We equip industrial fire brigades, which can't send people close to burning tanks or under weak roofs. We need a remote-controlled firefighting robot on tracks that takes a water jet in close while the crew stays back.

1. Thirty a year, at a middle price: reliability comes before the lowest cost.
2. Jet: 120 L/s at 10 bar, from solid jet to fog. It must aim 80° to each side, and from level to 80° up.
3. Water comes from a fire engine at up to 16 bar, through two 75 mm hoses with Storz B couplings.
4. Carry 500 kg of our own equipment on the hull, and climb a 30° slope with it at 3 km/h. Reach 9 km/h on the flat, unladen.
5. Cross a 500 mm trench, with 200 mm of ground clearance.
6. Work for six hours, at full drive power if need be, without a stop for energy.
7. Free itself with a 15 kN pull on an anchor 12 m ahead. When its power is dead, we must be able to tow it.
8. For our trailers: at most 2.9 m long, 1.75 m wide and 1.6 m high, and 1,350 kg ready to run.
9. Control from 800 m in open sight, with live pictures. A lost signal must stop it, and so must a person standing beside it.
10. It works in radiant heat, spray and mud. Electrical units to IP65; 12 V, so that our vehicles can supply it when it is flat.
11. Fluids and battery must be reachable without a hoist.
12. The maker is a steel fabricator with a small machine shop and two fitters. This volume won't pay for press dies or casting patterns.

**Design reasoning**

**What the slope and the jet ask**

1. I plan with 1,100 kg filled, so 1,600 kg laden. On 30°, with 5% rolling resistance, the tracks must pull 1,600 × 9.81 × (0.50 + 0.04) = 8.5 kN. At 3 km/h that is 7.1 kW at the belts, or about 11 kW from the power source at two-thirds efficiency.
2. Water at 10 bar leaves at √(2 × 10⁶ / 1,000) = 44.7 m/s. At 120 kg/s it pushes back with 5.4 kN.

**Six hours of power**

3. A 15 kW diesel. A battery for six hours at 15 kW holds 90 kWh and weighs about 600 kg at 0.15 kWh/kg, nearly half the mass limit. The diesel burns about 4.5 L/h, or 27 L a shift, from a 38 L tank.
4. A tandem pump, 2 × 11 cm³, drives one wheel motor per track in its own closed loop. One pump with valves would throttle the lighter track's oil in every turn and heat the cooler.
5. Each two-speed 315 cm³ motor gives 760 N m at 18 MPa. The belt's cord runs at a radius of 152 mm, so each track pulls 5.0 kN and both 10.0 kN, against 8.5 needed. At 1,060°/s in the high range it does 10.1 km/h.
6. Trade-off: at full stroke and 18 MPa the pumps ask 22 cm³ × 18 MPa / 2π = 63 N m, and the engine gives 48. The controller strokes them back when the engine droops, so full pull and full speed never come together.

**Tracks that bridge and give**

7. The sprocket stands high at the front, so that the belt climbs onto kerbs. On the ground it would lengthen the footprint by 185 mm but lose that ramp. First and last ground wheels are 1,310 mm apart. For a 500 mm trench the centre of mass must lie in the middle 310 mm of that length.
8. Road wheels hang on sprung arms. Each spring starts at 3.7 kN, which is 3.7 × 150/190 = 2.9 kN at the wheel, above an even share of the laden weight, 15.7 / 6 = 2.6 kN. So that load alone doesn't use up the stroke, and bumps have it.
9. The belt presses on the idler with 1.75 × 5.0 = 8.8 kN. The recoil spring behind it is caged at 12.9 kN, so driving at rated torque doesn't move it and a stone does. Peak torque brings 12.3 kN, so each caged spring's force must be measured. A bare screw would leave the belt to stretch. A smaller take-up spring follows the belt when the road wheels lift.
10. The idler's C45 axle is 35 mm at its bearings. Each wheel puts 4.4 kN on it, 50.5 mm outside the bearing: 222 N m, or 53 MPa. Peak torque makes that 74, and the 0.8 mm fillet at the bearing about 170, where a turning C45 axle bears about 250.
11. The sprocket hub sits on a 1:10 taper, drawn on with 110 kN. Friction holds 0.12 × 110 / 0.17 × 20.5 mm = 1,590 N m against a peak of 1,060. The discs are wear steel, because the belt's lugs drag grit over them.
12. Three 76.2 mm square tubes carry each track frame. Even if one took half the laden weight, 7.85 kN at 151 mm, it would see 35 MPa.

**A jet low in the nose**

13. The monitor stands on the nose deck, with its tilt axis at 815 mm. Fired sideways it tips with 5.4 × 0.815 = 4.4 kN m, against 7.8 from the weight. On a 1.1 m roof it would tip with 7.6, and reach 1.95 m when aimed up.
14. It is bought, with a self-locking worm drive on each axis. The jet's line meets both axes, so its push loads neither drive. Tilt needs about 70 N m for weight and friction, and has 140. Pan needs about 50 on a 30° slope, and has 60.
15. The water main is stainless pipe, 114.3 × 3: at 16 bar the hoop stress is 1.6 × 108.3 / 6 = 29 MPa. The hose couplings are tight: 60 L/s through a 70 mm bore is 15.6 m/s, so the fire engine must make up the loss.

**Hull, hood and rescue**

16. The hull is 6.35 mm S355, folded and welded, because it takes tracks, winch, towing and payload. The hood is 1.9 mm sheet and carries no payload. It drops over the hull with 3 mm of room, shimmed at its side and tail screws.
17. A winch with 15 m of rope sits on a cradle at the nose. Its drum gives 300 N m, and 420 at peak. So 15 kN needs the rope within 420 / 15 = 28 mm of the drum's axis, with few turns left, and only for short pulls. On the full drum, at 35 mm, the peak is 12 kN.
18. With the engine dead, a hand pump at the tail lifts the brakes and opens the pump's bypass. There are lugs at both ends.
19. Ten water jets cool flanks and nose, fed from the inlet manifold.
20. A bridge over the tail lifts cameras and aerials clear of the hood. The camera's axes pass through its head, so 1 N m turns each.
21. Two stop buttons and the radio's fail-safe contacts share one loop with two relays in the drives' supply. The controller has no part in it.

**Making thirty a year**

- Hull, frames, hood, tanks: laser and press brake from a few stock plates. Bends replace weld seams.
- Bearing housings: seats fine bored after welding, which would distort them. Pin holes are reamed through the welded frame.
- Wheels, hubs, pins and pivot bosses: turned from bar or sawn discs, so no castings.
- Sprocket discs: plasma blanks, with bore and teeth milled clear of the softened edge.
- Tyres: moulded onto their wheels.
- Bought: engine, pumps, motors, monitor, nozzle, winch, belts, radiator, radio, cameras, lamps.

**Assembly and service**

- Weld and paint the hull; fit winch and water main.
- Fit motors and sprockets. Bolt on each bench-built track frame with twelve M12, slide the endless belt on from the side, then fit the outer sprocket disc and the outer wheels.
- Lower in the tanks, then engine with pump, radiator and silencer.
- Fit the control shelf. Hoses and leads run through eyes along the walls, and the hood's leads unplug.
- Lower the hood; add lamps, monitor and side covers. The battery slides in last, through a door in the tail.
- Hydraulic oil is filled under the front hatch, coolant and engine oil under the roof hatch, and fuel in the right flank. Tanks and sump drain from below.

**Check against the brief**

- Price: not costed.
- 120 L/s: the monitor is rated for 125; the nozzle's flow at 10 bar, and its range from solid jet to fog, are to be tested. Missed when aimed low on wet ground: at friction 0.48 the tracks hold at most 5.2 kN, and less to the side, so the limit there is 75 L/s at 10 bar. Throttled, the same nozzle pushes with the square of its flow, so a motor valve in the water main must keep to 120 × √(75 / 120) = 95 L/s unless the crew has set dry ground, where the full jet to the side needs friction 0.48 × 120 / 75 = 0.77, to be tested. I have still to work out which valve, its place among the hoses and how it senses the flow. At 95 L/s the nozzle gets only 10 × (95 / 120)² = 6.3 bar. Is that enough for you there?
- Aim: 90° to each side and 90° up, met, with level fire as far as 82° of pan. In the middle of their lids the lamps would force the nozzle up to +22° from 80° of pan. They stand 48 mm further back, and at 80° the level nozzle passes 18 mm ahead of them. Beyond 82° the controller lifts it to +24°, over the lamps.
- Supply: Storz B inlets, met; 16 bar to be tested.
- 500 kg: missed as it stands. The outriggers are sized for the weight, but the hood covers the hull, and the only free mounts are six M8 holes at the nose. A rack is still to be designed: its feet on the hull, their way past the hood, and a load that lies low enough for the slope.
- 30° at 3 km/h: pull and power met; grip to be tested, and wet ground won't hold. A tilt sensor on the control board stops the climb at 20° unless dry ground is set: with rolling resistance that takes friction 0.36 + 0.05 = 0.41, and I count on 0.48 in the wet. 30° takes 0.58 + 0.05 = 0.63, so it stays missed there: do you need it on wet ground?
- 9 km/h: met, 10.1.
- Trench: to be tested, once the centre of mass is weighed.
- Clearance: met under the hull, 240 mm at the drain rings. The side covers are drawn at 201 mm, and 1 mm is too little for tolerance and the squeeze of belt and tyres: they must be measured laden, and raised if low. The winch hook's strap hangs to 150 mm and must be shortened. Drawn down over the wheels, the covers would hang at 110 mm. So they end higher, and leave more of the wheels open to stones.
- Six hours: met for fuel, 27 L of 38. Whether radiator and oil cooler carry off the heat of full drive power that long is still to be worked out, then tested.
- 15 kN at 12 m: missed on a single rope but for short pulls, and those are to be tested. The winch is rated for it, but 3 m of its rope are then still on the drum, and a steady 300 N m gives 15 kN only at 20 mm from the axis. So each robot comes with a snatch block on a 6 m strop for the anchor, both for 30 kN, and a sling with two 1 m legs that ties the rope's end back to both tow lugs: even on the full drum that pulls 2 × 300 / 35 = 17 kN, less the block's friction, to be tested. One lug is sized for 9 kN and could see the winch's full 15; on the sling each sees at most 15 / (2 × 0.93) = 8.1 kN. Towing: met, as 30° laden takes 8.5 kN and the two nose lugs are sized for 9 each.
- Size: met: 2.56 m with the nozzle level ahead, 1.57 m over the side covers' screws, 1.43 m to the camera's top.
- Mass: estimated at 1.1 t and perhaps 0.1 t more; to be weighed.
- 800 m: the radio is rated for 1,000; to be tested.
- Stops: met by the loop, at either button or after 0.5 s without signal; the stopping distance is to be tested.
- Heat and IP65: to be tested. 12 V with jump socket: met, 250 A for a starter that draws 170.
- Service without a hoist: met for filling and for the battery. Draining is to be tested, as the tanks' plugs lie 0.74 m behind the nose plate, under 240 mm of clearance.

The model that follows has no water valve, no rack and no snatch block with its strop and sling yet, and all of them hold up its release.

design.py (build123d, millimetres) builds the pieces and their assembly, and ends with product, the parts list, where each made piece names the folder of its shop programs. Its other words: bodies: what moves as one, the first standing still; joins: how the copies of a body hold; joints: a tree, each at 0 in the pose drawn; stops: copies that meet at the end of a range; couples: gears, screws, belts and cables; followers: pushed along until they touch; springs: their two ends; cables: drawn only; order: each copy with the way it comes from, and how far; show: about six seconds of the product at work; bends: pressed aside as the other moves; carries: the load of its use; yearly: how many are made in a year; spec: the ratings, loads, sizes and flows of such a product; drives: what moves each axis; tools: tool points with their payload. Part 1 of 6:

FILE: design.py
"""Tracked firefighting robot: diesel engine, hydrostatic drive to two rubber tracks, nose monitor and winch.

+x is the robot's left, +y points to the tail, z = 0 is the ground. Panels of hull and hood are drawn in these body coordinates.
"""
import math
from functools import cache

from build123d import *


X, Y, Z = Vector(1, 0, 0), Vector(0, 1, 0), Vector(0, 0, 1)
SIDES = (1, -1)  # left, right
CUT = Mode.SUBTRACT

# Stock plate, with the inside radius that the brake gives it
T2, T3, T5, T6, T10, T12, T16, T19, T38 = 1.9, 3.04, 4.76, 6.35, 9.53, 12.7, 15.88, 19.05, 38.1
BEND_R = {T2: 2.5, T3: 3.5, T5: 6, T6: 10}
WELD_GAP = 0.3

# ISO metric threads: pitch, tap drill, clearance hole, spanner size
PITCH = {3: 0.5, 4: 0.7, 5: 0.8, 6: 1, 8: 1.25, 10: 1.5, 12: 1.75, 16: 2, 20: 2.5}
TAP_DRILL = {3: 2.5, 4: 3.3, 5: 4.2, 6: 5, 8: 6.8, 10: 8.5, 12: 10.2, 16: 14, 20: 17.5}
CLEAR = {3: 3.2, 5: 5.5, 6: 6.6, 8: 9, 10: 11, 12: 13.5, 16: 19}
FLATS = {5: 8, 6: 10, 8: 13, 10: 16, 12: 18, 16: 24, 20: 30}
CLINCH_HOLE = 8.7  # M6 self-clinching nut
LOCK_WASHER_T, HUB_LOCK_T = 2, 3.4  # wedge-lock pairs M12 and M16
BONDED_SEAL_T, FEED_SEAL_T, JET_SEAL_T = 2.49, 2.03, 1.5  # bonded seals G1/2, G1/4 and M10
G_QUARTER, G_HALF, G_THREE = (13.16, 1.337), (20.96, 1.814), (87.88, 2.309)  # ISO 228 pipe threads: diameter, pitch


def polar(radius, count, start=0.0, centre=(0, 0)):
    turns = [math.radians(start + 360 * k / count) for k in range(count)]
    return [(centre[0] + radius * math.cos(a), centre[1] + radius * math.sin(a)) for a in turns]


def grid(us, vs):
    return [(u, v) for u in us for v in vs]


def about(middle, half):
    return middle - half, middle + half


def symmetric(half):
    return half + [(-u, *rest) for u, *rest in reversed(half) if u]


# Hull
HULL_X = 440  # inner face of the side walls
HULL_OUT = HULL_X + T6
FLOOR_Z, CHIN_Z, DECK_Z, BROW_Z, RIM_Z = 265, 352, 480, 610, 684
NOSE_Y, FLOOR_Y, GLACIS_Y, CREST_Y, WALL_Y, TAIL_Y = 20, 232, 258, 270, 392, 1790
TAIL_OUT = TAIL_Y + T6
BEAM_X, BEAM_MID = 278, 360  # inner face and middle of the front box beams
BEAM_SLOPE = (RIM_Z - BROW_Z) / (CREST_Y - NOSE_Y)
BEAM_TOP = Plane((0, NOSE_Y, BROW_Z), X, (0, -BEAM_SLOPE, 1))
END_SCREWS = grid(about(0, 58), (391, 567))
LID_SCREWS = grid(about(0, 61), (42, 225))
LUG_PIN = (-22, 437)
TAIL_LUG_X, TAIL_LUG_Z, TAIL_LUG_REACH = HULL_OUT - T16 / 2, 420, 45  # in line with the walls
LAMP_AT = (0, 186)  # on the beam's lid, so far back that the level nozzle passes ahead of the lamp at 80 degrees of pan
CROSS_Y, CROSS_Z, CROSS_W = (1060, 1400, 1590), 465, 80  # crossmembers
BELLY_Y, BELLY_SCREWS = (760, 1260), grid(about(0, 125), about(0, 105))
HOSE_EYE = Vector(413, 1520, 505)
SHELF_Y, SHELF_Z, SHELF_SCREWS = (600, 880), 745, grid((640, 775, 840), (645,))

# Running gear; wheel centres as (y, z)
TRACK_X, TRACK_W = 610, 280
CARCASS, TREAD_H, CORD = 18, 18, 8.7  # the cord lies this far outside the belt's inner face
TRACK_PITCHES, SPROCKET_TEETH = 40, 9
HORN_X, HORN_W, HORN_H, HORN_TIP, HORN_FLANK = 42, 40, 42, 6, 30  # two rows of teeth that drive and guide
SPROCKET_R, ROAD_R, IDLER_R, TYRE_T = 143, 95, 150, 12
RUN_Z = CARCASS + TREAD_H
SPROCKET, CARRIER, IDLER = (150, 498), (1478, 445), (1645, RUN_Z + IDLER_R)
FRONT_WHEEL, MIDDLE_WHEEL = (335, RUN_Z + ROAD_R), (995, RUN_Z + ROAD_R)
SAG, SAG_R = (830, 3084), 2500  # the top run's curve
WHEEL_BACK, WHEEL_WEB, WHEEL_FACE = 72, 88, 132  # from the track's middle
CAP_H, CAP_SEAT = 48, 32
ROAD_BEARING, IDLER_BEARING = (25, 52, 15), (35, 72, 17)  # 6205 and 6207, 2RS C3: bore, outside and width
BEARING_FLOAT, BEARING_EDGE, SEAT_FIT = 0.2, 1, 0.02  # H7: the outer rings stand still and can slide
HOUSING_D, IDLER_HOUSING_D, HOUSING_HALF = 69, 85, 60
AXLE_D, IDLER_AXLE_D, AXLE_HALF, AXLE_THREAD = 31.75, 44.45, WHEEL_WEB - 2, 20
JOURNAL_FIT, WHEEL_FIT, AXLE_FILLET = 0.01, -0.04, 0.8  # k5 under the bearings
ARM_REACH, ARM_DROP, ARM_SWING = 190, 100, 10
ARM_SEAT = (150, -36)  # spring seat, from the pivot
STOP_R, STOP_ANGLE, STOP_SLOT = 88, -22, 21.5
BOSS_D, BOSS_HALF, PIN_D, PIN_HOLE, BUSH_D = 44, 34.7, 19.96, 20, 26
ARMS = [(FRONT_WHEEL[0] + ARM_REACH, -1), (MIDDLE_WHEEL[0] - ARM_REACH, 1)]  # pivot's y, and the way that the arm points
PIVOT_Z = RUN_Z + ROAD_R + ARM_DROP
TUBE, TUBE_WALL, TUBE_R = 76.2, 5.9, 10  # square tube of the track frames
FRAME_OUT = TUBE / 2 + T6
PIN_SHANK, PIN_L, PIN_HEAD, PIN_FLATS = 2 * FRAME_OUT, 114, 8, 24  # the nut tightens on the shank's shoulder
OUTRIGGER_Y, OUTRIGGER_Z = (*(y + way * ARM_SEAT[0] for y, way in ARMS), 1300), 430
OUTRIGGER_SPAN = (HULL_OUT + T12 - TRACK_X, FRAME_OUT + 8)
PAD, PAD_BOLTS, SOCKET_HOLE = (160, 150), grid(about(0, 62), (-40, 26)), 28  # bolted from outside, through the frame plates
FRAME_BOLTS = [(y + u, OUTRIGGER_Z + v) for y in OUTRIGGER_Y for u, v in PAD_BOLTS]
DOWEL_D, DOWEL_HOLE, DOWEL_L, DOWEL_Z, DOWEL_Y = 12, 11.98, 20, 58, OUTRIGGER_Y[::2]  # a hole at the front pad and a slot at the rear one align the frame
SEAT_D, SEAT_T, SEAT_SPIGOT = 63, 7, 10
SPRING_FOOT, SPRING_HEAD = PIVOT_Z + ARM_SEAT[1] + SEAT_T, OUTRIGGER_Z - TUBE / 2 - SEAT_T
ROAD_SPRING = dict(wire=12, outer=66, active_coils=9, free_length=208, fitted_length=round(SPRING_HEAD - SPRING_FOOT, 1))
BUMP_POST_D, BUMP_POST_L, BUFFER_D, BUFFER_H, BUFFER_STUD = 28.575, 117, 30, 30, 20  # the buffer takes the last 10 of the spring's stroke
EYE_R = 48  # plate round a bearing housing
SKID_W, SKID_FORK, SKID_SCREW_Y = 136, 28, (620, 710)  # where the belt is lifted between the wheels, its teeth ride on skids
SKID_LINE = [(378, 184), (405, 165), (470, 165), (560, 198), (770, 198), (860, 165), (925, 165), (952, 184)]  # under the swing arms
SKID_Z = SKID_LINE[3][1]
MOTOR_X, MOTOR_PILOT, MOTOR_SEAT_D, MOTOR_BOLTS = HULL_OUT + T16, 140, 216, polar(86, 6, 30)
TAPER_D, TAPER_L, TAPER, SHAFT_THREAD = 45, 82, 0.1, 36  # ISO 775 shaft end, 1:10; drawn on with 110 kN by an M16 of class 10.9, the hub holds 1590 N m
HUB_HALF, HUB_STEP, HUB_PILOT, HUB_DRAW = 69, 23, 76, 2  # the hub has room to draw at both ends of the taper
HUB_FLOOR = TAPER_L + HUB_DRAW - HUB_HALF
KEY_W, KEY_L, KEY_FLOOR, KEYWAY_TO = 12, 70, 15.5, 23.8  # DIN 6885, parallel to the axis
SPROCKET_BOLTS = polar(50, 4, 45)
POCKET_FLANK, POCKET_PLAY, TOOTH_NOSE = 18, 2, (10, 3)  # height of a tooth that is driven, degrees of play, radii below and above the flank
GUIDE_FLANGE_R, GUIDE_FLANGE_WEB = 138, 8

# Track tensioner. Sizes along the slide count from the idler's axle, toward the tail.
# The belt presses on the slide with 1.75 times its pull: 8.8 kN at rated torque, 12.3 kN at peak. The spring is caged at 12.9 kN,
# so it gives only to a stone in the track. The screw moves cage and idler together, and is set so that the plunger in the cage's rod just bottoms: 2.3 kN in the belt.
# When a bump or the pull of reversing lifts the road wheels, the take-up spring behind the plunger pushes the idler after the belt: 12.4 at full bump, with 1.3 kN left in the belt.
SLIDE_SLOPE = 6
SLIDE = Location((0, *IDLER), (-SLIDE_SLOPE, 0, 0))
RECOIL_SPRING = dict(wire=18, outer=90, active_coils=8, free_length=262, fitted_length=226)
TAKE_UP_SPRING = dict(wire=8, outer=40, active_coils=11, free_length=158, fitted_length=122)
ADJUST, RECOIL, STRETCH, TAKE_UP = 40, 20, 20, 14  # the idler comes in by its screw and against the recoil spring, and goes out by its screw and by the take-up spring
SLIDER_NOSE, SLIDER_HALF, SLIDER_PIN_Y, SLIDER_SLOT = -185, 51, -130, 23
SLIDE_RANGE = (-ADJUST - RECOIL, STRETCH + TAKE_UP)
SLOT_MIDDLE, SLOT_L = SLIDER_PIN_Y - sum(SLIDE_RANGE) / 2, SLIDE_RANGE[1] - SLIDE_RANGE[0] + PIN_HOLE
SHOE_Y, SHOE_W, SHOE_Z, SHOE_GROOVE, SHOE_CHAMFER = (-140, 36), 62.5, (46, 56.5), 19.3, 3  # the axle lies between the shoes' ends, so its load can't cock them
SHOE_SCREWS, SHOE_SINK, SHOE_THREAD = grid((0,), (-115, -35)), 13.2, 9
CAGE_D, CAGE_SPIGOT, CAGE_T, CAGE_SEAT_T = 88, 52, 12, 14
CUP_L, CUP_BORE, ROD_SHANK_D, ROD_BORE, ROD_COLLAR = 74, 38, 20, 42, (60, 6)
RECOIL_Y = (SLIDER_NOSE - CAGE_T - RECOIL_SPRING["fitted_length"], SLIDER_NOSE - CAGE_T)
ROD_Y, CAGE_NUT_Y = RECOIL_Y[0] - CAGE_SEAT_T - ROD_COLLAR[1], SLIDER_NOSE - CUP_L + CAGE_T
CIRCLIP_AT, CIRCLIP_T, CIRCLIP_GROOVE = 4, 1.75, (44.5, 1.85)  # DIN 472 for a bore of 42
PLUNGER_NOSE, PLUNGER_POCKET, PLUNGER_HEAD, PLUNGER_STEM_D = (28, 12), (21, 6), 10, 22
PLUNGER_Y = ROD_Y + CIRCLIP_AT + CIRCLIP_T + TAKE_UP  # the face of its head that the circlip stops
TAKE_UP_Y = (PLUNGER_Y + PLUNGER_HEAD, PLUNGER_Y + PLUNGER_HEAD + TAKE_UP_SPRING["fitted_length"])
PUSHER_Y = PLUNGER_Y - PLUNGER_NOSE[1] + PLUNGER_POCKET[1]
ADJUSTER_L, LOCK_NUT_H = 110, 10
GUIDE_H, GUIDE_Y, GUIDE_HOLE = 127, (PUSHER_Y - ADJUSTER_L + STRETCH + LOCK_NUT_H + T19, 36), 20.5
SPRING_WINDOW, WINDOW_R = ((-480, -149), about(0, 47)), 10
AXLE_SLOT_W = IDLER_HOUSING_D + 5
AXLE_SLOT_L = AXLE_SLOT_W - 2 * SLIDE_RANGE[0]
REAR_SKID_Y, REAR_SKID_NOSE = (-515, 0), (35, 20)

# Side covers: the middle lines of their rims as (y, z, radius); they keep 200 clear of the ground
COVER_X, RIM_W, RIM_T, COVER_T = 751, 28.575, 3, 2.28
COVER_RIM = [(555, 506, 20), (483, 570, 20), (101, 595, 60), (38, 554, 60), (24, 473, 100), (207, 203, 60),
             (1671, 203, 20), (1679, 275, 100), (1457, 503, 80), (1140, 522, 20), (1054, 471, 20)]
FRONT_WINDOW = [(412, 422, 14), (214, 428, 14), (290, 298, 14), (326, 297, 14)]
MIDDLE_WINDOW = [(455, 327, 10), (598, 327, 10), (595, 391, 10), (490, 394, 10)]
REAR_WINDOW = [(1238, 308, 14), (1485, 249, 14), (1504, 301, 30), (1400, 379, 30), (1242, 386, 14)]
COVER_SCREWS = [(479, 466), (425, 363), (803, 448), (1112, 391), (1198, 315)]
POST_D = 22.225  # 7/8 inch bar
COVER_POST_L = COVER_X + RIM_W - TRACK_X - FRAME_OUT

# Hood and bridge: corners of the facets' inner faces, left side
HOOD_GAP, SKIRT_HOLE, SKIRT_WASHER_T = 3, 11, 3  # it drops over the hull with room for both weldments' errors, and is shimmed at its screws
HOOD_X, HOOD_TAIL_Y = HULL_OUT + HOOD_GAP, TAIL_OUT + HOOD_GAP
BROW_Y, BROW_TOP, BROW_LOW, HOOD_SLOPE = 332, 858, 792, 0.375
HATCH_PLANE = Plane((0, BROW_Y, BROW_TOP), X, (0, -HOOD_SLOPE, 1))
RIDGE_Y, PILLAR_Z, SOFFIT_Z, BRIDGE_Z, ARCH_X = 1028, 1100, 1190, 1258, 290


def on_slope(x, y):
    return Vector(x, y, BROW_TOP + (y - BROW_Y) * HOOD_SLOPE)


def between(a, b, y=None, z=None):
    """The point of the line through a and b that has this y or this z."""
    return a + (b - a) * ((y - a.Y) / (b.Y - a.Y) if z is None else (z - a.Z) / (b.Z - a.Z))


def onto(point, a, b, c):
    """The point moved along x into the plane through a, b and c."""
    normal = (b - a).cross(c - a)
    return point + X * ((a - point).dot(normal) / normal.X)


NOSE_TIP, NOSE_ROOT, CORNER, RIDGE = on_slope(225, BROW_Y), on_slope(325, WALL_Y), on_slope(HOOD_X, WALL_Y), on_slope(245, RIDGE_Y)
WAIST, LEG_FOOT = Vector(HOOD_X, 1083, 950), Vector(HOOD_X, 1431, 1029)
ARCH_TOP, ARCH_REAR, VISOR = Vector(283, 1756, BRIDGE_Z), Vector(283, 1945, BRIDGE_Z), Vector(283, 2130, 1243)
PILLAR_FRONT, PILLAR_REAR = Vector(HOOD_X, between(LEG_FOOT, ARCH_TOP, z=PILLAR_Z).Y, PILLAR_Z), Vector(HOOD_X, 1735, PILLAR_Z)
TAIL_LINE = [Vector(HOOD_X, y, z) for y, z in ((1879, 970), (1864, 840), (HOOD_TAIL_Y, 700), (HOOD_TAIL_Y, 630))]
SKIRT_FRONT = Vector(HOOD_X, WALL_Y, 674)
ROOF_END = between(PILLAR_REAR, TAIL_LINE[0], z=1085)
ROOF_PLANE = Plane((0, RIDGE.Y, RIDGE.Z), X, X.cross(ROOF_END - RIDGE))
ARCH_FOOT = onto(Axis(LEG_FOOT, PILLAR_FRONT - LEG_FOOT).intersect(ROOF_PLANE), RIDGE, WAIST, LEG_FOOT)
LEG_NECK = onto(Vector(0, 1800, SOFFIT_Z), PILLAR_FRONT, PILLAR_REAR, ARCH_TOP)
LEG_TIP = onto(between(ARCH_REAR, VISOR, y=2040) - Z, PILLAR_FRONT, PILLAR_REAR, ARCH_TOP)
VISOR_PLANE = Plane((0, ARCH_REAR.Y, BRIDGE_Z), X, X.cross(VISOR - ARCH_REAR))
TAIL_SLOPE = Plane((0, ROOF_END.Y, ROOF_END.Z), X, X.cross(TAIL_LINE[0] - ROOF_END))
TAIL_FACE, TAIL_UNDER = (Plane((0, a.Y, a.Z), X, X.cross(b - a)) for a, b in zip(TAIL_LINE[:2], TAIL_LINE[1:3]))
SHOULDER = Plane(RIDGE, ARCH_FOOT - RIDGE, (WAIST - RIDGE).cross(LEG_FOOT - RIDGE))
GILLS = [(348, -21), (383, -21), (329, -124), (297, -132)], [(418, -21), (451, -21), (422, -83), (386, -96)]  # two blind recesses in each shoulder
HATCH = [(215, 14), (328, 82), (410, 82), (218, 732)]  # on the slope
HATCH_OPENING = [(200, 62), (310, 130), (345, 130), (182, 672)]
HATCH_SCREWS = [(s * u, v) for s in SIDES for u, v in ((123, 38), (275, 76), (358, 176), (282, 435), (203, 700))]
ROOF_HATCH, ROOF_OPENING = [(235, 36), (358, 446)], [(207, 72), (308, 410)]  # over engine and air cleaner
ROOF_SCREWS = symmetric([(0, 54), (221, 54), (277, 241), (333, 428), (0, 428)])
BOW_AT, BOW_DROP, STOP_LEAD_X = (18, 465), 68, -205  # two bows under the roof carry the leads
HANDLE_D, HANDLE_BEND, HANDLE_HALF, HANDLE_H = 19.05, 30, 130, 48  # over the rear bow
HANDLE_POINTS = [Vector(x, 0, z) for x, z in symmetric([(HANDLE_HALF, 0), (HANDLE_HALF, HANDLE_H)])]
DUCT_X, DUCT_Y, DUCT_Z = 250, (CROSS_Y[2] + CROSS_W - 1, TAIL_Y - 5), (505, 935)  # from the radiator to the grille
VENTS, VENT = grid(range(480, 1001, 130), range(720, 857, 34)) + grid((1130, 1260, 1520), (738, 760, 782)), (84, 14)
SKIRT_SCREWS, SKIRT_SCREW_Z, END_SCREW_X = (950, 1250, 1700), 670, (-200, 0, 200)
FLANK_AT, FLANK_D, FLANK_BOSS = (1765, 882), 146, (50, 11)  # the raised middle as (radius, height)
FLANK_PATTERN = polar(62, 6, 30)
FLANK_SCREWS = [(FLANK_AT[0] + u, FLANK_AT[1] + v) for u, v in FLANK_PATTERN]
NOSE_JETS = grid((130, -130), (834,))
DOME_Y, DOME_BASE_H, DOME_EYE_Z, DOME_R = 1866, 62, 115, 58
DOME_SCREWS = polar(68, 4, 45)
CONDUIT_AT, CONDUIT_D, CONDUIT_WALL, CONDUIT_SPAN = (185, 1712), 25.4, 1.5, (1078, 1194)
LOOKOUT_AT, SNIFFER_AT = (132, 1722), (50, 1745)  # under the bridge
LOOKOUT_SCREWS, SNIFFER_SCREWS, SOFFIT_FOOT = grid(about(0, 31), (0,)), grid((0,), about(0, 40)), 3
SOFFIT_SCREWS = [(x + u, y + v) for (x, y), pattern in ((LOOKOUT_AT, LOOKOUT_SCREWS), (SNIFFER_AT, SNIFFER_SCREWS)) for u, v in pattern]
REAR_LAMPS, AERIALS = grid((250, -250), (142,)), grid((-70, -150), (142,))  # under and on the visor
STOPS_AT = grid((380, -380), (80,))  # one at each corner of the tail, reached from beside the tracks

# Rails and spray tubes
RAIL_X, RAIL_PROW, RAIL_LIP = 540, (328, 380), (313, 371)
SPRAY_D, SPRAY_WALL, SPRAY_BEND = 28.575, 4, 90
SPRAY_POINTS = [Vector(0, y, z) for y, z in ((228, 766), (907, 742), (1712, 629))]
SPRAY_WAYS = [(b - a).normalized() for a, b in zip(SPRAY_POINTS, SPRAY_POINTS[1:])]
SPRAY_KNEE = SPRAY_POINTS[1] + X.cross(SPRAY_WAYS[0] + SPRAY_WAYS[1]) * (SPRAY_D / 2 / (1 + SPRAY_WAYS[0].dot(SPRAY_WAYS[1])))  # on top of the tube, where the rail stands
RAIL_GAP, RAIL_TAB, RAIL_TABS = 2.5, 26, (254, 430, 532, 705, 860, 1100, 1448, 1695)  # it is welded to the tube by tabs


def over_spray_tube(y, gap=0.0):
    return y, between(SPRAY_KNEE, SPRAY_KNEE + SPRAY_WAYS[y > SPRAY_KNEE.Y], y=y).Z + gap


RAIL = [(222, 882), (1761, 838), *(over_spray_tube(y, RAIL_GAP) for y in (1735, SPRAY_KNEE.Y, 222))]
RAIL_FALL = (RAIL[0][1] - RAIL[1][1]) / (RAIL[1][0] - RAIL[0][0])
RAIL_SLOTS = [(253 + 196 * k, 158, 64) for k in range(3)] + [(932 + 134 * k, 101, 39) for k in range(3)]  # start, length, slant
RAIL_SLIVER = [(1330, 14), (1349, 14), (1349, 32)]  # the row ends in a corner of a slot
RAIL_POSTS = [(545, 807), (1400, 807), (1400, 715)]
RAIL_POST_L = RAIL_X - T3 - HOOD_X - T2
JET_Y, FEED_Y, FEED_HOLE = (375, 745, 1045, 1560), 1150, (1120, 704)
JET_THREAD, JET_UNION_L = (10, 1), 34
BOSS_SEAT, BOSS_GAP, BOSS_EDGE, JET_BOSS, FEED_BOSS = 8, 0.5, 0.3, (17, 10), (22, 14)  # tapped sleeves as (diameter, length), let into the tube to this far from its axis and welded all round
FEED_STUD, FEED_NUT_H, FEED_TAIL = 12, 6, Vector(0, 85, 31)

# Water main and monitor
MONITOR_Y, TILT_Z, PAN, ELEVATION = 140, 815, -35, 48
TILT_Y, WORM_LEAN = -28, 6  # the tilt axis lies ahead of the pan axis, and its worm leans back
FLANGE_D, FLANGE_T, FLANGE_BOLTS = 229, 24, polar(190.5 / 2, 8, 22.5)  # 4 inch class 150 flange, ASME B16.5
GASKET_T, GASKET_FREE = 3, 3.5  # squeezed and free
FLANGE_Z = DECK_Z + T19 + GASKET_T
RISER_BOLTS = grid(about(0, 108), (52, 318))
MAIN_D, MAIN_WALL, ELBOW_R, STUB_L = 114.3, 3, 101.6, 60  # 4 inch pipe, short-radius elbow
MAIN_BORE, MAIN_Z = MAIN_D - 2 * MAIN_WALL, DECK_Z - ELBOW_R
JOINT_Y = MONITOR_Y + ELBOW_R + STUB_L
MANIFOLD_W, MANIFOLD_H, MANIFOLD_L, MANIFOLD_R = 304.8, 152.4, 60, 13  # short between thick plates, for 16 bar
MAIN_L = TAIL_OUT - MANIFOLD_L - T19 - JOINT_Y - 3
MANIFOLD_SCREWS = grid(about(0, 176), about(0, 62))
INLET_X, INLET_BORE, NIPPLE_L, NIPPLE_THREAD, TAKE_OFF_Y, DRAIN_AT = 80, 74, 60, 24, 34, (0, -54)
PAN_WORM, TILT_WORM = (78, -185), (-67, 78)  # (x, z) from the monitor's origin, (x, y) from the tilt centre
WORM_D, WORM_WHEEL_D, SWIVEL_D, WATERWAY_D = 23, 132, 108, 92
OUTLET, OUTLET_THREAD = (0, 0, 248), (92.05, 4.233)  # 3 inch NH; the jet's line meets both axes, so its reaction loads neither drive
SLEEVE_TRAVEL, RAM_Y, RAM_END = 40, -98, 174  # the sleeve stands back for fog, and runs out past the baffle for a straight stream
THROAT, MOUTH_R, BAFFLE, SLEEVE_LIP = (35, 214), 48, (40, 243), 232  # throat and baffle rim as (radius, z)

# Winch and nose guard
WINCH_Y, WINCH_Z, CRADLE_Z, CRADLE_Y = -95, 385, 330, -160
WINCH_BOLTS = grid(about(0, 62), about(0, 38))  # 124 x 76 winch feet
GUARD_X, GUARD_Y, GUARD_Z = 113, -188, (560, 640)
CRADLE_BOLTS = grid(about(0, 72), (390, 440))
DOUBLER_X, DOUBLER_Z = 92, 366
FAIRLEAD_BOLTS = grid(about(0, 88), (374,))
ROLLER = (-202, 342)  # the fairlead's lower roller, on which the hook is stowed
ROPE_WAY = (about(0, 52), (340, 392))  # through cradle and fairlead plate: wider and higher than the gap between the rollers

# Power pack
ENGINE_Y, CRANK_Z, MOUNT_H = 1030, 625, 30
ENGINE_FEET = grid(about(0, 180), [y + CROSS_W / 2 for y in CROSS_Y[:2]])
BELL_D, BELL_SCREWS, COUPLING_SCREWS = 300, polar(138, 6), polar(52, 3, 90)
BELL_BORE, BELL_SPIGOT, FLYWHEEL_BORE, COUPLING_PILOT = 252, 5, 40, 12  # these registers centre pump plate and coupling on the crankshaft
PUMP_PLATE_D, PUMP_PILOT, PUMP_BOLTS = BELL_D + 6, 101.6, grid(about(0, 73), (0,))  # SAE B two-bolt flange
PORT_X, PORT_AT, PORT_SCREWS = 165, (250, 245), grid(about(0, 42), (0,))  # the engine's intake and exhaust flanges
TAILPIPE, SILENCER_D, SILENCER_FOOT_X, SILENCER_STAY_Y = (320, 600), 150, 230, (256, 436)
SILENCER_Z = TAILPIPE[1] - CRANK_Z
STAY_ROOT, STAY_TIP = grid((-30,), about(0, 40)), grid((26,), about(SILENCER_Z, 25))  # bolts of a silencer stay, from its web
STAY_ROOTS, STAY_TIPS = ([(y + u, z) for y in SILENCER_STAY_Y for u, z in bolts] for bolts in (STAY_ROOT, STAY_TIP))
RADIATOR_Y, RADIATOR_EYE, RADIATOR_BOSS_X, STAY_BUSH = CROSS_Y[2] + CROSS_W / 2, 430, 281, (20, 6)  # the bush's waist and the height of its flanges
RADIATOR_STAY_X = (RADIATOR_BOSS_X + STAY_BUSH[1], -RADIATOR_BOSS_X - STAY_BUSH[1] - T5)
RADIATOR_STAY_FOOT = grid((-16,), (630, 673))
RADIATOR_STAY_BOLTS = [(x + u, z) for x in RADIATOR_STAY_X for u, z in RADIATOR_STAY_FOOT]
FAN_Z, ALTERNATOR, BELT_Y, BELT_W, BELT_H = 110, (-152, 130), 470, 10, 6
PULLEYS = [((0, 0), 42), ((0, FAN_Z), 42), (ALTERNATOR, 32)]  # crank, water pump with fan, alternator: (x, z) and radius
FILTER_AT, FILTER_SCREWS, HEADER_SCREWS = (-160, 130), grid((188,), (150, 184)), grid(about(0, 18), (226,))
CRANKCASE_X, ROCKER_Z, ENGINE_LUG_T = 105, 338, 8
RELEASE_AT, RELEASE_BOLTS, RELEASE_FLANGE = (320, 315), grid(about(0, 62), (0,)), 8  # hand pump on the tail plate
TANK_X, TANK_Y, TANK_W, TANK_L, TANK_H = 300, 760, 236, 480, 350  # 38 litres each
TANK_FEET = grid(about(0, 85), about(0, TANK_L / 2 + 22))
TANK_NECKS, NECK_IN, SUCTION_Z, DRAIN_BOSS_D = about(0, 195), 40, 50, 46  # the top necks stand inboard, under the hatchway
DRAIN_HOLE, DRAIN_GUARD_D, DRAIN_GUARD_H, DRAIN_GUARD_ROOM = DRAIN_BOSS_D + 14, 125, 19, 10
NECK_THREAD, NECK_H, NECK_SPIGOT = (48, 2), 32, 45
BATTERY_AT, BATTERY, POLE_H = (-310, 1632), (175, 242, 190), 18  # EN 50342 size L2; it slides out through a door in the tail plate
POLES, STRAP_W, STRAP_PAD, STRAP_PAD_FREE, CLAMP_H = grid((-55,), (-95, 95)), 44, 4, 6, (30, 6)  # plus, minus
STRAP_Z, STRAP_SCREWS = BATTERY[2] - POLE_H + STRAP_PAD, grid(about(0, 12), (140,))
BAY_HALF, BAY_FRONT, DOORWAY_HALF, DOORWAY_Z = BATTERY[0] / 2 + 0.5, -BATTERY[1] / 2 - 0.5, 89, 500
DOOR_SCREWS = grid(about(BATTERY_AT[0], 103), (290, 480))
CASE_AT, CASE, CASE_WALL = (-190, 740), (330, 190, 80), 5
BOARD, BOARD_T, BOARD_Z = (250, 120), 1.6, 14
BOARD_SCREWS = grid((-119, 0, 119), about(0, 54))
CASE_SCREWS = grid(about(0, 155), about(0, 85))
GLAND_X, GLAND_Z = (-100, -74, -48, -22, 22, 48, 74, 100), 20
HOOD_PLUGS, HOOD_SOCKET_H, HOOD_PLUG_L = (0, 2), 13, 67  # at these places of the back row the hood's leads unplug
PLUG_Y, WIDE_PLUGS = BOARD[1] / 2, {5: 2.35, 7: 5.35}  # a Micro-Fit 3.0 plug stands at the board's edge behind each gland; these of the back row have two pegs, so far off its middle
PLUG_PEGS = [(x + u, s * (PLUG_Y - 4.6)) for s in SIDES for k, x in enumerate(GLAND_X) for u in (about(0, WIDE_PLUGS[k]) if s > 0 and k in WIDE_PLUGS else (0,))]
VALVE_AT, RADIO_AT, FUSES_AT = (320, 740), (100, 680), (100, 810)
UNIT_SCREWS = grid(about(0, 68), (0,))  # valve block, radio and fuse box
ISOLATOR_AT, JUMP_SOCKET_AT, JUMP_THREAD = (-320, 580), (-392, 580), (32, 1.5)


# ---------------------------------------------------------------- features

def side(x):
    """Sketch plane for (y, z), facing +x."""
    return Plane.YZ.offset(x)


def across(y):
    """Sketch plane for (x, z), facing forward."""
    return Plane.XZ.offset(-y)


def level(z):
    return Plane.XY.offset(z)


def at(point, axis=Z):
    """The place of a piece whose own z points along axis; its own x stays level."""
    axis = Vector(axis).normalized()
    return Plane(point, Y if abs(axis.X) > 0.9 else X, axis).location


def right(point):
    return Vector(-point.X, point.Y, point.Z)


def full(*left):
    """A facet across the robot, from its corners on the left."""
    left = [Vector(p) for p in left]
    return left + [right(p) for p in reversed(left)]


def oblong(us, vs):
    return [(us[0], vs[0]), (us[1], vs[0]), (us[1], vs[1]), (us[0], vs[1])]


def rounded(corners, radius=0):
    """A polygon through (u, v) or (u, v, radius)."""
    points, runs = [Vector(c[0], c[1]) for c in corners], []
    for k, corner in enumerate(corners):
        r, p = corner[2] if len(corner) > 2 else radius, points[k]
        a, b = (points[k - 1] - p).normalized(), (points[(k + 1) % len(points)] - p).normalized()
        half = math.acos(a.dot(b)) / 2
        runs.append([p + a * (r / math.tan(half)), p + (a + b).normalized() * (r / math.sin(half) - r), p + b * (r / math.tan(half))] if r else [p])
    edges = []
    for before, run in zip(runs[-1:] + runs, runs):
        edges.append(Edge.make_line(before[-1], run[0]))
        if len(run) > 1:
            edges.append(Edge.make_three_point_arc(*run))
    return Face(Wire(edges))


def slab(plane, corners, thickness, radius=0, mode=Mode.ADD):
    """Extrudes an outline from a plane."""
    extrude(plane * rounded(corners, radius), amount=thickness, dir=plane.z_dir, mode=mode)


def window(plane, corners, radius=0, reach=10):
    """Cuts an outline through the sheet that lies at this plane."""
    slab(plane.offset(-reach), corners, 2 * reach, radius, CUT)


def holes(plane, centres, d, reach=25):
    with Locations(plane), Locations(*centres):
        Cylinder(d / 2, 2 * reach, mode=CUT)


def slots(plane, centres, length, width, reach=10):
    with BuildSketch(plane) as sketch:
        with Locations(*centres):
            SlotOverall(length, width)
    extrude(sketch.sketch, amount=reach, both=True, mode=CUT)


def revolved(profile):
    """A solid about z through (radius, z) or (radius, z, chamfer)."""
    corners, points = [Vector(c[0], 0, c[1]) for c in profile], []
    for k, (corner, p) in enumerate(zip(profile, corners)):
        points += [p + (corners[j % len(corners)] - p).normalized() * corner[2] for j in (k - 1, k + 1)] if len(corner) > 2 else [p]
    return Solid.revolve(Face(Wire.make_polygon(points)), 360, Axis.Z)


def turned(profile, place=Location(), mode=Mode.ADD):
    add(place * revolved(profile), mode=mode)


def tapped(plane, centres, m, depth):
    """Blind tapped holes under a plane, drilled three pitches deeper."""
    core, floor = TAP_DRILL[m] / 2, depth + 3 * PITCH[m]
    with Locations(plane), Locations(*centres):
        add(revolved([(0, 0), (m / 2, 0), (m / 2, -depth), (core, -depth), (core, -floor), (0, -floor - 0.6 * core)]), mode=CUT)


def rod(start, end, d, mode=Mode.ADD, edge=0):
    run = Vector(end) - Vector(start)
    bar = Solid.make_cylinder(d / 2, run.length, Plane(start, z_dir=run))
    add(bar.fillet(edge, bar.edges().filter_by(GeomType.CIRCLE)) if edge else bar, mode=mode)


def sockets(mouths, way, d=14, length=16):
    """Where leads or hoses are plugged on."""
    for mouth in mouths:
        rod(mouth - way * length, mouth, d)


def block(xs, ys, zs, edge=0, mode=Mode.ADD):
    box = Solid.make_box(*(abs(b - a) for a, b in (xs, ys, zs)), Plane((min(xs), min(ys), min(zs))))
    add(box.fillet(edge, box.edges()) if edge else box, mode=mode)


def hexagon(plane, flats, height, mode=Mode.ADD):
    slab(plane, polar(flats / math.sqrt(3), 6), height, mode=mode)


def facing(points):
    return sum(((a - points[0]).cross(b - points[0]) for a, b in zip(points, points[1:])), Vector()).normalized()


def folded(thickness, toward, *facets):
    """Sheet metal, bent at every edge that two facets share. The facets are one face of the sheet, and the metal of the first lies `toward`."""
    radius, facets, bends = BEND_R[thickness], [[Vector(p) for p in facet] for facet in facets], []
    for j, child in enumerate(facets):
        for i, parent in enumerate(facets[:j]):
            for k in range(len(parent)):
                if parent[k - 1] in child and parent[k] in child:
                    if child[child.index(parent[k]) - 1] == parent[k - 1]:
                        child.reverse()
                    bends.append((i, k, j, child.index(parent[k - 1])))
    hand = math.copysign(1, facing(facets[0]).dot(toward))
    normals, flats, solids = [facing(facet) * hand for facet in facets], [list(facet) for facet in facets], []
    for i, k, j, m in bends:
        p, q = facets[i][k - 1], facets[i][k]
        along = (q - p).normalized()
        into_parent, into_child = normals[i].cross(along) * hand, along.cross(normals[j]) * hand
        angle, convex = normals[i].get_angle(normals[j]), into_child.dot(normals[i]) < 0
        setback = (radius if convex else radius + thickness) * math.tan(math.radians(angle / 2))
        ends = []
        for corner, way, a, b in ((p, along, k - 2, m + 1), (q, -along, k + 1, m - 2)):  # the bend stops short of a pointed corner
            edges = (facets[i][a % len(facets[i])] - corner, into_parent), (facets[j][b % len(facets[j])] - corner, into_child)
            ends.append(corner + way * max([0] + [setback * e.dot(way) / e.dot(into) for e, into in edges if e.dot(into) > 1]))
        flats[i][k - 1], flats[i][k] = a, b = [end + into_parent * setback for end in ends]
        flats[j][m], flats[j][m - 1] = [end + into_child * setback for end in ends]
        section = Face(Wire.make_polygon([a, b, b + normals[i] * thickness, a + normals[i] * thickness]))
        solids.append(Solid.revolve(section, angle, Axis(a + normals[i] * (-radius if convex else radius + thickness), normals[i].cross(normals[j]))))
    for solid in [Solid.extrude(Face(Wire.make_polygon(flat)), normal * thickness) for flat, normal in zip(flats, normals)] + solids:
        add(solid)


def square_tube(plane, width, height, wall, radius, length):
    slab(plane, oblong(about(0, width / 2), about(0, height / 2)), length, radius)
    slab(plane, oblong(about(0, width / 2 - wall), about(0, height / 2 - wall)), length, radius - wall, CUT)


@cache
def ring(bore, outside, length):
    with BuildPart() as piece:
        turned(oblong((bore / 2, outside / 2), (0, length)))
    return piece.part


def other_hand(part):
    with BuildPart() as piece:
        add(part)
        mirror(about=Plane.YZ, mode=Mode.REPLACE)
    return piece.part


# ---------------------------------------------------------------- standard parts

@cache
def socket_screw(m, length):
    """ISO 4762."""
    head, key = {3: (5.5, 2.5), 5: (8.5, 4), 6: (10, 5), 8: (13, 6), 10: (16, 8), 12: (18, 10), 16: (24, 14)}[m]
    with BuildPart() as screw:
        turned([(0, -length), (m / 2, -length, 0.4), (m / 2, 0), (head / 2, 0), (head / 2, m, m / 10), (0, m)])
        hexagon(level(0.45 * m), key, m, CUT)
    return screw.part


@cache
def button_screw(m, length):
    """ISO 7380."""
    head, key = {5: (9.5, 3), 6: (10.5, 4), 8: (14, 5)}[m]
    with BuildPart() as screw:
        turned([(0, -length), (m / 2, -length, 0.5), (m / 2, 0), (head / 2, 0), (head / 2, 0.1 * m), (0.4 * head, 0.35 * m), (0.23 * head, 0.55 * m), (0, 0.55 * m)])
        hexagon(level(0.2 * m), key, m, CUT)
    return screw.part


@cache
def make_shoe_screw():
    """ISO 10642 M5 x 12; z = 0 is the top of its head."""
    with BuildPart() as screw:
        turned([(0, -12), (2.5, -12, 0.4), (2.5, -3.1), (5.6, 0), (0, 0)])
        hexagon(level(-2), 3, 2, CUT)
    return screw.part


@cache
def hex_bolt(m, length):
    """ISO 4017."""
    with BuildPart() as bolt:
        turned([(0, -length), (m / 2, -length, 0.6), (m / 2, 0), (0, 0)])
        hexagon(level(0), FLATS[m], {8: 5.3, 10: 6.4, 12: 7.5, 16: 10, 20: 12.5}[m])
    return bolt.part


@cache
def nut(m, height, collar=0):
    """ISO 4032 and 4035; with a collar, ISO 7040."""
    with BuildPart() as piece:
        hexagon(level(0), FLATS[m], height)
        if collar:
            turned([(0, height), (0.47 * FLATS[m], height), (0.4 * FLATS[m], height + collar), (0, height + collar)])
        holes(level(0), [(0, 0)], m)
    return piece.part


def lock_nut(m):
    return nut(m, {8: 6.8, 10: 8.4, 12: 10.8, 16: 14.8}[m], 0.3 * m)


def make_lock_washer():
    return ring(13, 19.5, LOCK_WASHER_T)


def make_bonded_seal():
    return ring(21.54, 28.58, BONDED_SEAL_T)


def bearing_land(inside, outside):
    """The diameter over a ball bearing's inner ring."""
    return round(inside + 0.32 * (outside - inside), 1)


def ball_row(inside, outside, width, play=0.0, mode=Mode.ADD):
    with Locations(Z * width / 2):
        Torus((inside + outside) / 4, 0.15 * (outside - inside) + play, mode=mode)


@cache
def inner_ring(inside, outside, width):
    land = bearing_land(inside, outside) / 2
    with BuildPart() as piece:
        turned([(inside / 2, 0, BEARING_EDGE), (land, 0), (land, width), (inside / 2, width, BEARING_EDGE)])
        ball_row(inside, outside, width, 0.1, CUT)
    return piece.part


@cache
def outer_ring(inside, outside, width):
    with BuildPart() as piece:  # with the balls and seals
        turned(oblong((bearing_land(inside, outside) / 2 + 0.25, outside / 2), (0, width)))
        ball_row(inside, outside, width)
    return piece.part


@cache
def make_plunger_circlip():
    """DIN 472."""
    outer, (ear,) = CIRCLIP_GROOVE[0] / 2, polar(CIRCLIP_GROOVE[0] / 2 - 3, 1, -70)
    with BuildPart() as clip:
        with BuildSketch():
            Circle(outer)
            with Locations((0, -0.8)):
                Circle(outer - 3.3, mode=CUT)
            Rectangle(2 * ear[0], 2 * outer, align=(Align.CENTER, Align.MAX), mode=CUT)
            with Locations(*symmetric([ear])):
                Circle(2.9)
                Circle(1.25, mode=CUT)
        extrude(amount=CIRCLIP_T)
    return clip.part


@cache
def make_clinch_nut():
    with BuildPart() as piece:
        turned([(3, -0.9), (CLINCH_HOLE / 2, -0.9), (CLINCH_HOLE / 2, 0), (5.5, 0), (5.5, 4), (3, 4)])
    return piece.part


@cache
def make_pivot_bush():
    outside = (BUSH_D + 0.05) / 2  # s7 as sold
    with BuildPart() as bush:
        turned([(10, -22), (outside, -22, 0.6), (outside, 0), (16, 0), (16, 3), (10, 3)])
    return bush.part


@cache
def make_shaft_key():
    with BuildPart() as key:
        with BuildSketch(side(KEY_FLOOR)):
            SlotOverall(KEY_L, KEY_W, rotation=90)
        extrude(amount=8)
    return key.part


@cache
def grommet(bore, hole, sheet):
    with BuildPart() as piece:
        lip = hole / 2 + min(3, hole / 8)
        turned([(bore / 2, -2), (lip, -2, 1), (lip, 0), (hole / 2, 0), (hole / 2, sheet), (lip, sheet), (lip, sheet + 2, 1), (bore / 2, sheet + 2)])
    return piece.part


# ---------------------------------------------------------------- hull

DECK_GROMMETS, NOSE_GROMMET = [(170, 110)], (-235, 440)
NOSE_SCREWS, DECK_SCREWS = symmetric([(189, 440), (235, 400)]), grid(about(0, 251), (45,))  # they blank the tapped holes for attachments
LID_GROMMET = (LAMP_AT[0], 234)


def hull_half(s):
    """Half the floor and one wall; the halves are butt welded along the keel."""
    wall = [Vector(s * HULL_X, y, z) for y, z in ((FLOOR_Y, FLOOR_Z), (TAIL_OUT, FLOOR_Z), (TAIL_OUT, RIM_Z), (CREST_Y, RIM_Z), (NOSE_Y, BROW_Z), (NOSE_Y, CHIN_Z - 3))]
    with BuildPart() as tub:
        folded(T6, -Z, [*wall[:2], (0, TAIL_OUT, FLOOR_Z), (0, FLOOR_Y, FLOOR_Z)], wall)
        both = dict(reach=HULL_OUT + 1)
        holes(side(0), [SPROCKET], MOTOR_PILOT + 2, **both)
        holes(side(0), FRAME_BOLTS, CLEAR[12], **both)
        holes(side(0), [(DOWEL_Y[0], OUTRIGGER_Z + DOWEL_Z)], DOWEL_D + 0.2, **both)
        slots(side(0), [(DOWEL_Y[1], OUTRIGGER_Z + DOWEL_Z)], DOWEL_D + 4, DOWEL_D + 0.2, **both)
        holes(side(0), grid(SKIRT_SCREWS, [SKIRT_SCREW_Z]), 6, **both)
        holes(side(0), SHELF_SCREWS, CLEAR[6], **both)
        floor = level(FLOOR_Z)
        for y in BELLY_Y:
            window(floor, oblong(about(0, 105), about(y, 85)), 20)
        holes(floor, [(u, y + v) for y in BELLY_Y for u, v in BELLY_SCREWS], 6, 8)
        holes(floor, [(s * TANK_X + u, TANK_Y + v) for s in SIDES for u, v in TANK_FEET], 6, 8)
        holes(floor, [(BATTERY_AT[0] + u, BATTERY_AT[1] + v) for u, v in STRAP_SCREWS], 6, 8)
        holes(floor, grid(about(0, TANK_X), [TANK_Y]), DRAIN_HOLE, 8)  # the tanks' drain bosses stand through
        holes(floor, grid(about(0, 190), (420, 1520, 1740)), 14, 8)  # drains
    return tub.part


def make_left_hull_half():
    return hull_half(1)


def make_right_hull_half():
    return hull_half(-1)


def make_nose_plate():
    chin = Vector(HULL_X, NOSE_Y, CHIN_Z)
    root = Vector(HULL_X, GLACIS_Y, FLOOR_Z)
    brow, crest, end = ([Vector(x, y, z) for x in (HULL_X, BEAM_X)] for y, z in ((NOSE_Y, BROW_Z), (CREST_Y, RIM_Z), (WALL_Y + T6, RIM_Z)))
    slope, top = brow + crest[::-1], crest + end[::-1]
    with BuildPart() as nose:
        folded(T6, Y, full(chin, *brow, (BEAM_X, NOSE_Y, DECK_Z)), full(chin, between(root, chin, y=FLOOR_Y - 10), root - X * 12),
               slope, top, map(right, slope), map(right, top))
        for x in about(0, BEAM_MID):
            window(across(NOSE_Y), oblong(about(x, 42), (410, 550)), 15)  # hand holes
            holes(across(NOSE_Y), [(x + u, z) for u, z in END_SCREWS], CLEAR[8], 8)
            window(BEAM_TOP, oblong(about(x, 42), (60, 242)), 15)
            holes(BEAM_TOP, [(x + u, v) for u, v in LID_SCREWS], 6, 8)
        holes(across(NOSE_Y), CRADLE_BOLTS, CLEAR[12], 8)
        holes(across(NOSE_Y), [NOSE_GROMMET], 38, 8)
        holes(across(NOSE_Y), NOSE_SCREWS, 8, 8)
    return nose.part


@cache
def make_beam_wall():
    """Closes the box beam from its top down to glacis and floor."""
    front, back, under = NOSE_Y + T6, WALL_Y + T6, T6 * math.hypot(1, BEAM_SLOPE)
    knee = NOSE_Y + (RIM_Z - T6 - BROW_Z + under) / BEAM_SLOPE
    glacis = Vector(0, NOSE_Y, CHIN_Z), Vector(0, GLACIS_Y, FLOOR_Z)
    chin, root = (p + X.cross(glacis[1] - glacis[0]).normalized() * T6 for p in glacis)
    with BuildPart() as wall:
        slab(side(-T6 / 2), [(front, between(chin, root, y=front).Z, 12), (front, BROW_Z + T6 * BEAM_SLOPE - under, 12), (knee, RIM_Z - T6, 30), (back, RIM_Z - T6),
                             (back, FLOOR_Z), (root.Y + T6, FLOOR_Z), (root.Y, root.Z)], T6)
    return wall.part


@cache
def make_screw_bar():
    heights = [z for _, z in END_SCREWS[:2]]
    with BuildPart() as bar:
        slab(across(NOSE_Y + T6 + T10), oblong(about(0, 12), (heights[0] - 18, heights[1] + 18)), T10, 4)
        holes(across(NOSE_Y), grid((0,), heights), 8)
    return bar.part


@cache
def make_frame_nut_bar():
    heights = [v for _, v in PAD_BOLTS[:2]]
    with BuildPart() as bar:
        slab(level(0), oblong(about(0, 15), (heights[0] - 16, heights[1] + 16)), T12, 5)
        holes(level(0), grid((0,), heights), 12)
    return bar.part


@cache
def make_hose_eye():
    reach = HULL_X - HOSE_EYE.X
    with BuildPart() as eye:
        slab(across(T6 / 2), [(reach, -reach), (reach, reach), (-reach, reach, reach - 1), (-reach, -reach, reach - 1)], T6)
        holes(across(0), [(0, 0)], 38)
    return eye.part


def make_deck():
    fold = (BEAM_X, WALL_Y, DECK_Z)
    with BuildPart() as deck:
        folded(T6, -Z, full((BEAM_X, NOSE_Y + T6, DECK_Z), fold), full(fold, (BEAM_X, WALL_Y, RIM_Z)))
        window(level(DECK_Z), oblong(about(0, 68), (MONITOR_Y - 68, JOINT_Y + 8)), 20)  # the riser drops through
        holes(level(DECK_Z), RISER_BOLTS, CLEAR[12])
        holes(level(DECK_Z), DECK_GROMMETS, 38)
        holes(level(DECK_Z), DECK_SCREWS, 8)
        holes(across(WALL_Y), grid(END_SCREW_X, [SKIRT_SCREW_Z]), 6)
    return deck.part


def make_winch_doubler():
    """Spreads the winch's pull over nose plate and deck."""
    with BuildPart() as doubler:
        slab(across(NOSE_Y + T6 + T12), oblong(about(0, DOUBLER_X), (DOUBLER_Z, DECK_Z - T6)), T12, 8)
        holes(across(NOSE_Y), CRADLE_BOLTS, 12)
    return doubler.part

def make_tail_plate():
    doorway = [(BATTERY_AT[0] - u, *rest) for u, *rest in symmetric([(DOORWAY_HALF, FLOOR_Z), (DOORWAY_HALF, DOORWAY_Z, 12)])]
    with BuildPart() as tail:
        slab(across(TAIL_OUT), symmetric([(HULL_X, FLOOR_Z, BEND_R[T6] + 1), (HULL_X, RIM_Z)]) + doorway, T6)
        window(across(TAIL_Y), oblong(about(0, MANIFOLD_W / 2 + 8), about(MAIN_Z, MANIFOLD_H / 2 + 8)), MANIFOLD_R)
        holes(across(TAIL_Y), [(u, MAIN_Z + v) for u, v in MANIFOLD_SCREWS], CLEAR[10])
        holes(across(TAIL_Y), grid(END_SCREW_X, [SKIRT_SCREW_Z]), 6)
        holes(across(TAIL_Y), [TAILPIPE], 62)
        holes(across(TAIL_Y), [ISOLATOR_AT], 22.3)
        holes(across(TAIL_Y), [JUMP_SOCKET_AT], JUMP_THREAD[0] + 0.3)
        holes(across(TAIL_Y), DOOR_SCREWS, 6)
        holes(across(TAIL_Y), RADIATOR_STAY_BOLTS, 8)
        slots(across(TAIL_Y), [RELEASE_AT], 80, 26)
        holes(across(TAIL_Y), [(RELEASE_AT[0] + u, RELEASE_AT[1] + v) for u, v in RELEASE_BOLTS], CLEAR[8])
    return tail.part


def make_battery_door():
    with BuildPart() as door:
        slab(across(TAIL_OUT + T3), oblong(about(BATTERY_AT[0], 114), (FLOOR_Z - T6, DOORWAY_Z + 15)), T3, 10)
        holes(across(TAIL_Y), DOOR_SCREWS, CLEAR[6])
    return door.part


def make_battery_box():
    """Open to the tail; its inner wall carries the radiator's bearer."""
    plan = [(BAY_HALF, TAIL_Y - BATTERY_AT[1]), (BAY_HALF, BAY_FRONT), (-BAY_HALF, BAY_FRONT), (-BAY_HALF, 10)]
    with BuildPart() as box:
        folded(T5, X, *([(*a, 0), (*b, 0), (*b, CROSS_Z - FLOOR_Z), (*a, CROSS_Z - FLOOR_Z)] for a, b in zip(plan, plan[1:])))
        window(across(BAY_FRONT), oblong(about(0, STRAP_W / 2 + 2), (STRAP_Z - 5, STRAP_Z + T3)), 1.5)
    return box.part


def bearer(end):
    """From the left wall to x = end."""
    fold = [(HULL_X, 0, CROSS_Z), (end, 0, CROSS_Z)]
    with BuildPart() as member:
        folded(T5, Y, [(HULL_X - 20, 0, FLOOR_Z), (HULL_X, 0, FLOOR_Z + 20), *fold, (end, 0, FLOOR_Z + 20), (end + 20, 0, FLOOR_Z)], [*fold, (end, CROSS_W, CROSS_Z), (HULL_X, CROSS_W, CROSS_Z)])
        holes(across(0), [(0, MAIN_Z)], MAIN_D + 2)
        holes(across(0), [(x, 370) for x in (-370, -250, -130, 130, 250, 370) if x > end], 80)
        holes(level(CROSS_Z), [(x, CROSS_W / 2) for x, _ in ENGINE_FEET[::2]], CLEAR[10])
    return member.part


@cache
def make_crossmember():
    return bearer(-HULL_X)


def make_radiator_bearer():
    return bearer(BATTERY_AT[0] + BAY_HALF + T5)


@cache
def make_drain_guard():
    """Welded under the hull round a tank's drain: the plug lies 6 inside it, and a blow goes into the hull."""
    rim, mouth = DRAIN_GUARD_D / 2, 18
    with BuildPart() as guard:
        turned([(DRAIN_HOLE / 2, 0, 1), (rim, 0, 0.5), (rim, 6), (mouth + 16, DRAIN_GUARD_H), (mouth, DRAIN_GUARD_H, 1), (mouth, DRAIN_GUARD_ROOM), (DRAIN_HOLE / 2, DRAIN_GUARD_ROOM)])
    return guard.part


@cache
def make_belly_hatch():
    with BuildPart() as hatch:
        with BuildSketch():
            RectangleRounded(280, 240, 15)
        extrude(amount=T5)
        holes(level(0), BELLY_SCREWS, CLEAR[6])
    return hatch.part


@cache
def make_beam_end_plate():
    half = [(0, 356), (79, 374), (79, 446), (73, 456), (73, 506), (79, 516), (79, 588), (68, 599), (26, 599), (20, 592)]
    with BuildPart() as plate:
        slab(across(NOSE_Y), symmetric(half), T10, 3)
        holes(across(NOSE_Y), END_SCREWS, CLEAR[8])
    return plate.part


@cache
def make_tow_lug():
    (y, z), root = LUG_PIN, NOSE_Y - T10
    with BuildPart() as lug:
        slab(side(-T16 / 2), [(root, z + 54), (y - 22, z + 10, 16), (y - 22, z - 20, 16), (root, z - 26)], T16)
        holes(side(0), [LUG_PIN], 17)
    return lug.part


@cache
def make_tail_lug():
    tip = TAIL_LUG_REACH + 32
    with BuildPart() as lug:
        slab(side(-T16 / 2), [(0, -70), (tip, -22, 25), (tip, 22, 25), (0, 70)], T16)
        holes(side(0), [(TAIL_LUG_REACH, 0)], 26)
    return lug.part


@cache
def make_shackle():
    """Bow shackle, hanging from its pin, which lies along x."""
    with BuildPart() as shackle:
        with BuildLine(Plane.XZ) as bow:
            ThreePointArc((-17, -22), (0, -64), (17, -22))
        with BuildSketch(Plane(bow.line @ 0, z_dir=bow.line % 0)):
            Circle(6)
        sweep()
        for s in SIDES:
            slab(side(s * 17.25 - 6.75), [(-16, 16, 15), (-16, -10, 15), (-7, -31, 3), (7, -31, 3), (16, -10, 15), (16, 16, 15)], 13.5)
        holes(side(16.5), [(0, 0)], 16.4, 8)
        holes(side(-16.5), [(0, 0)], 16, 8)
    return shackle.part


@cache
def make_shackle_pin():
    with BuildPart() as pin:
        rod((-27, 0, 0), (24, 0, 0), 16)
        rod((24, 0, 0), (29, 0, 0), 25)
        slab(across(4), oblong((28, 50), (-11, 11)), 8, 7)
        holes(across(0), [(40, 0)], 7)
    return pin.part


@cache
def make_beam_lid():
    with BuildPart() as lid:
        slab(level(0), symmetric([(62, 20), (72, 30), (72, 246), (62, 256)]), T3, 3)
        holes(level(0), LID_SCREWS, CLEAR[6])
        holes(level(0), [LAMP_AT], CLEAR[8])
        holes(level(0), [LID_GROMMET], 11)
    return lid.part


LAMP_SIZE = 108
LAMP_FACE = Plane(Rot(-math.degrees(math.atan(BEAM_SLOPE)), 0, 0) * Location((0, -30, 80), (96, 0, 0)))  # from the foot; it dips 6 degrees


@cache
def make_lamp_housing():
    with BuildPart() as lamp:
        slab(LAMP_FACE.offset(-36), oblong(about(0, LAMP_SIZE / 2), about(0, LAMP_SIZE / 2)), 36, 11)
        window(LAMP_FACE, oblong(about(0, 48), about(0, 48)), 8, 6)
        with Locations(LAMP_FACE.offset(-43)), GridLocations(11, 0, 9, 1):
            Box(3, 92, 16)  # cooling fins
        with Locations(LAMP_FACE.offset(-24)), Locations((0, -60)):
            Box(40, 18, 22)
    return lamp.part


@cache
def make_lamp_lens():
    with BuildPart() as lens:
        slab(LAMP_FACE.offset(-6), oblong(about(0, 48), about(0, 48)), 5, 8)
        with Locations(LAMP_FACE.offset(-2.5)), GridLocations(22, 22, 4, 4):
            Cone(4, 10, 3, mode=CUT)  # sixteen reflector cups
    return lens.part
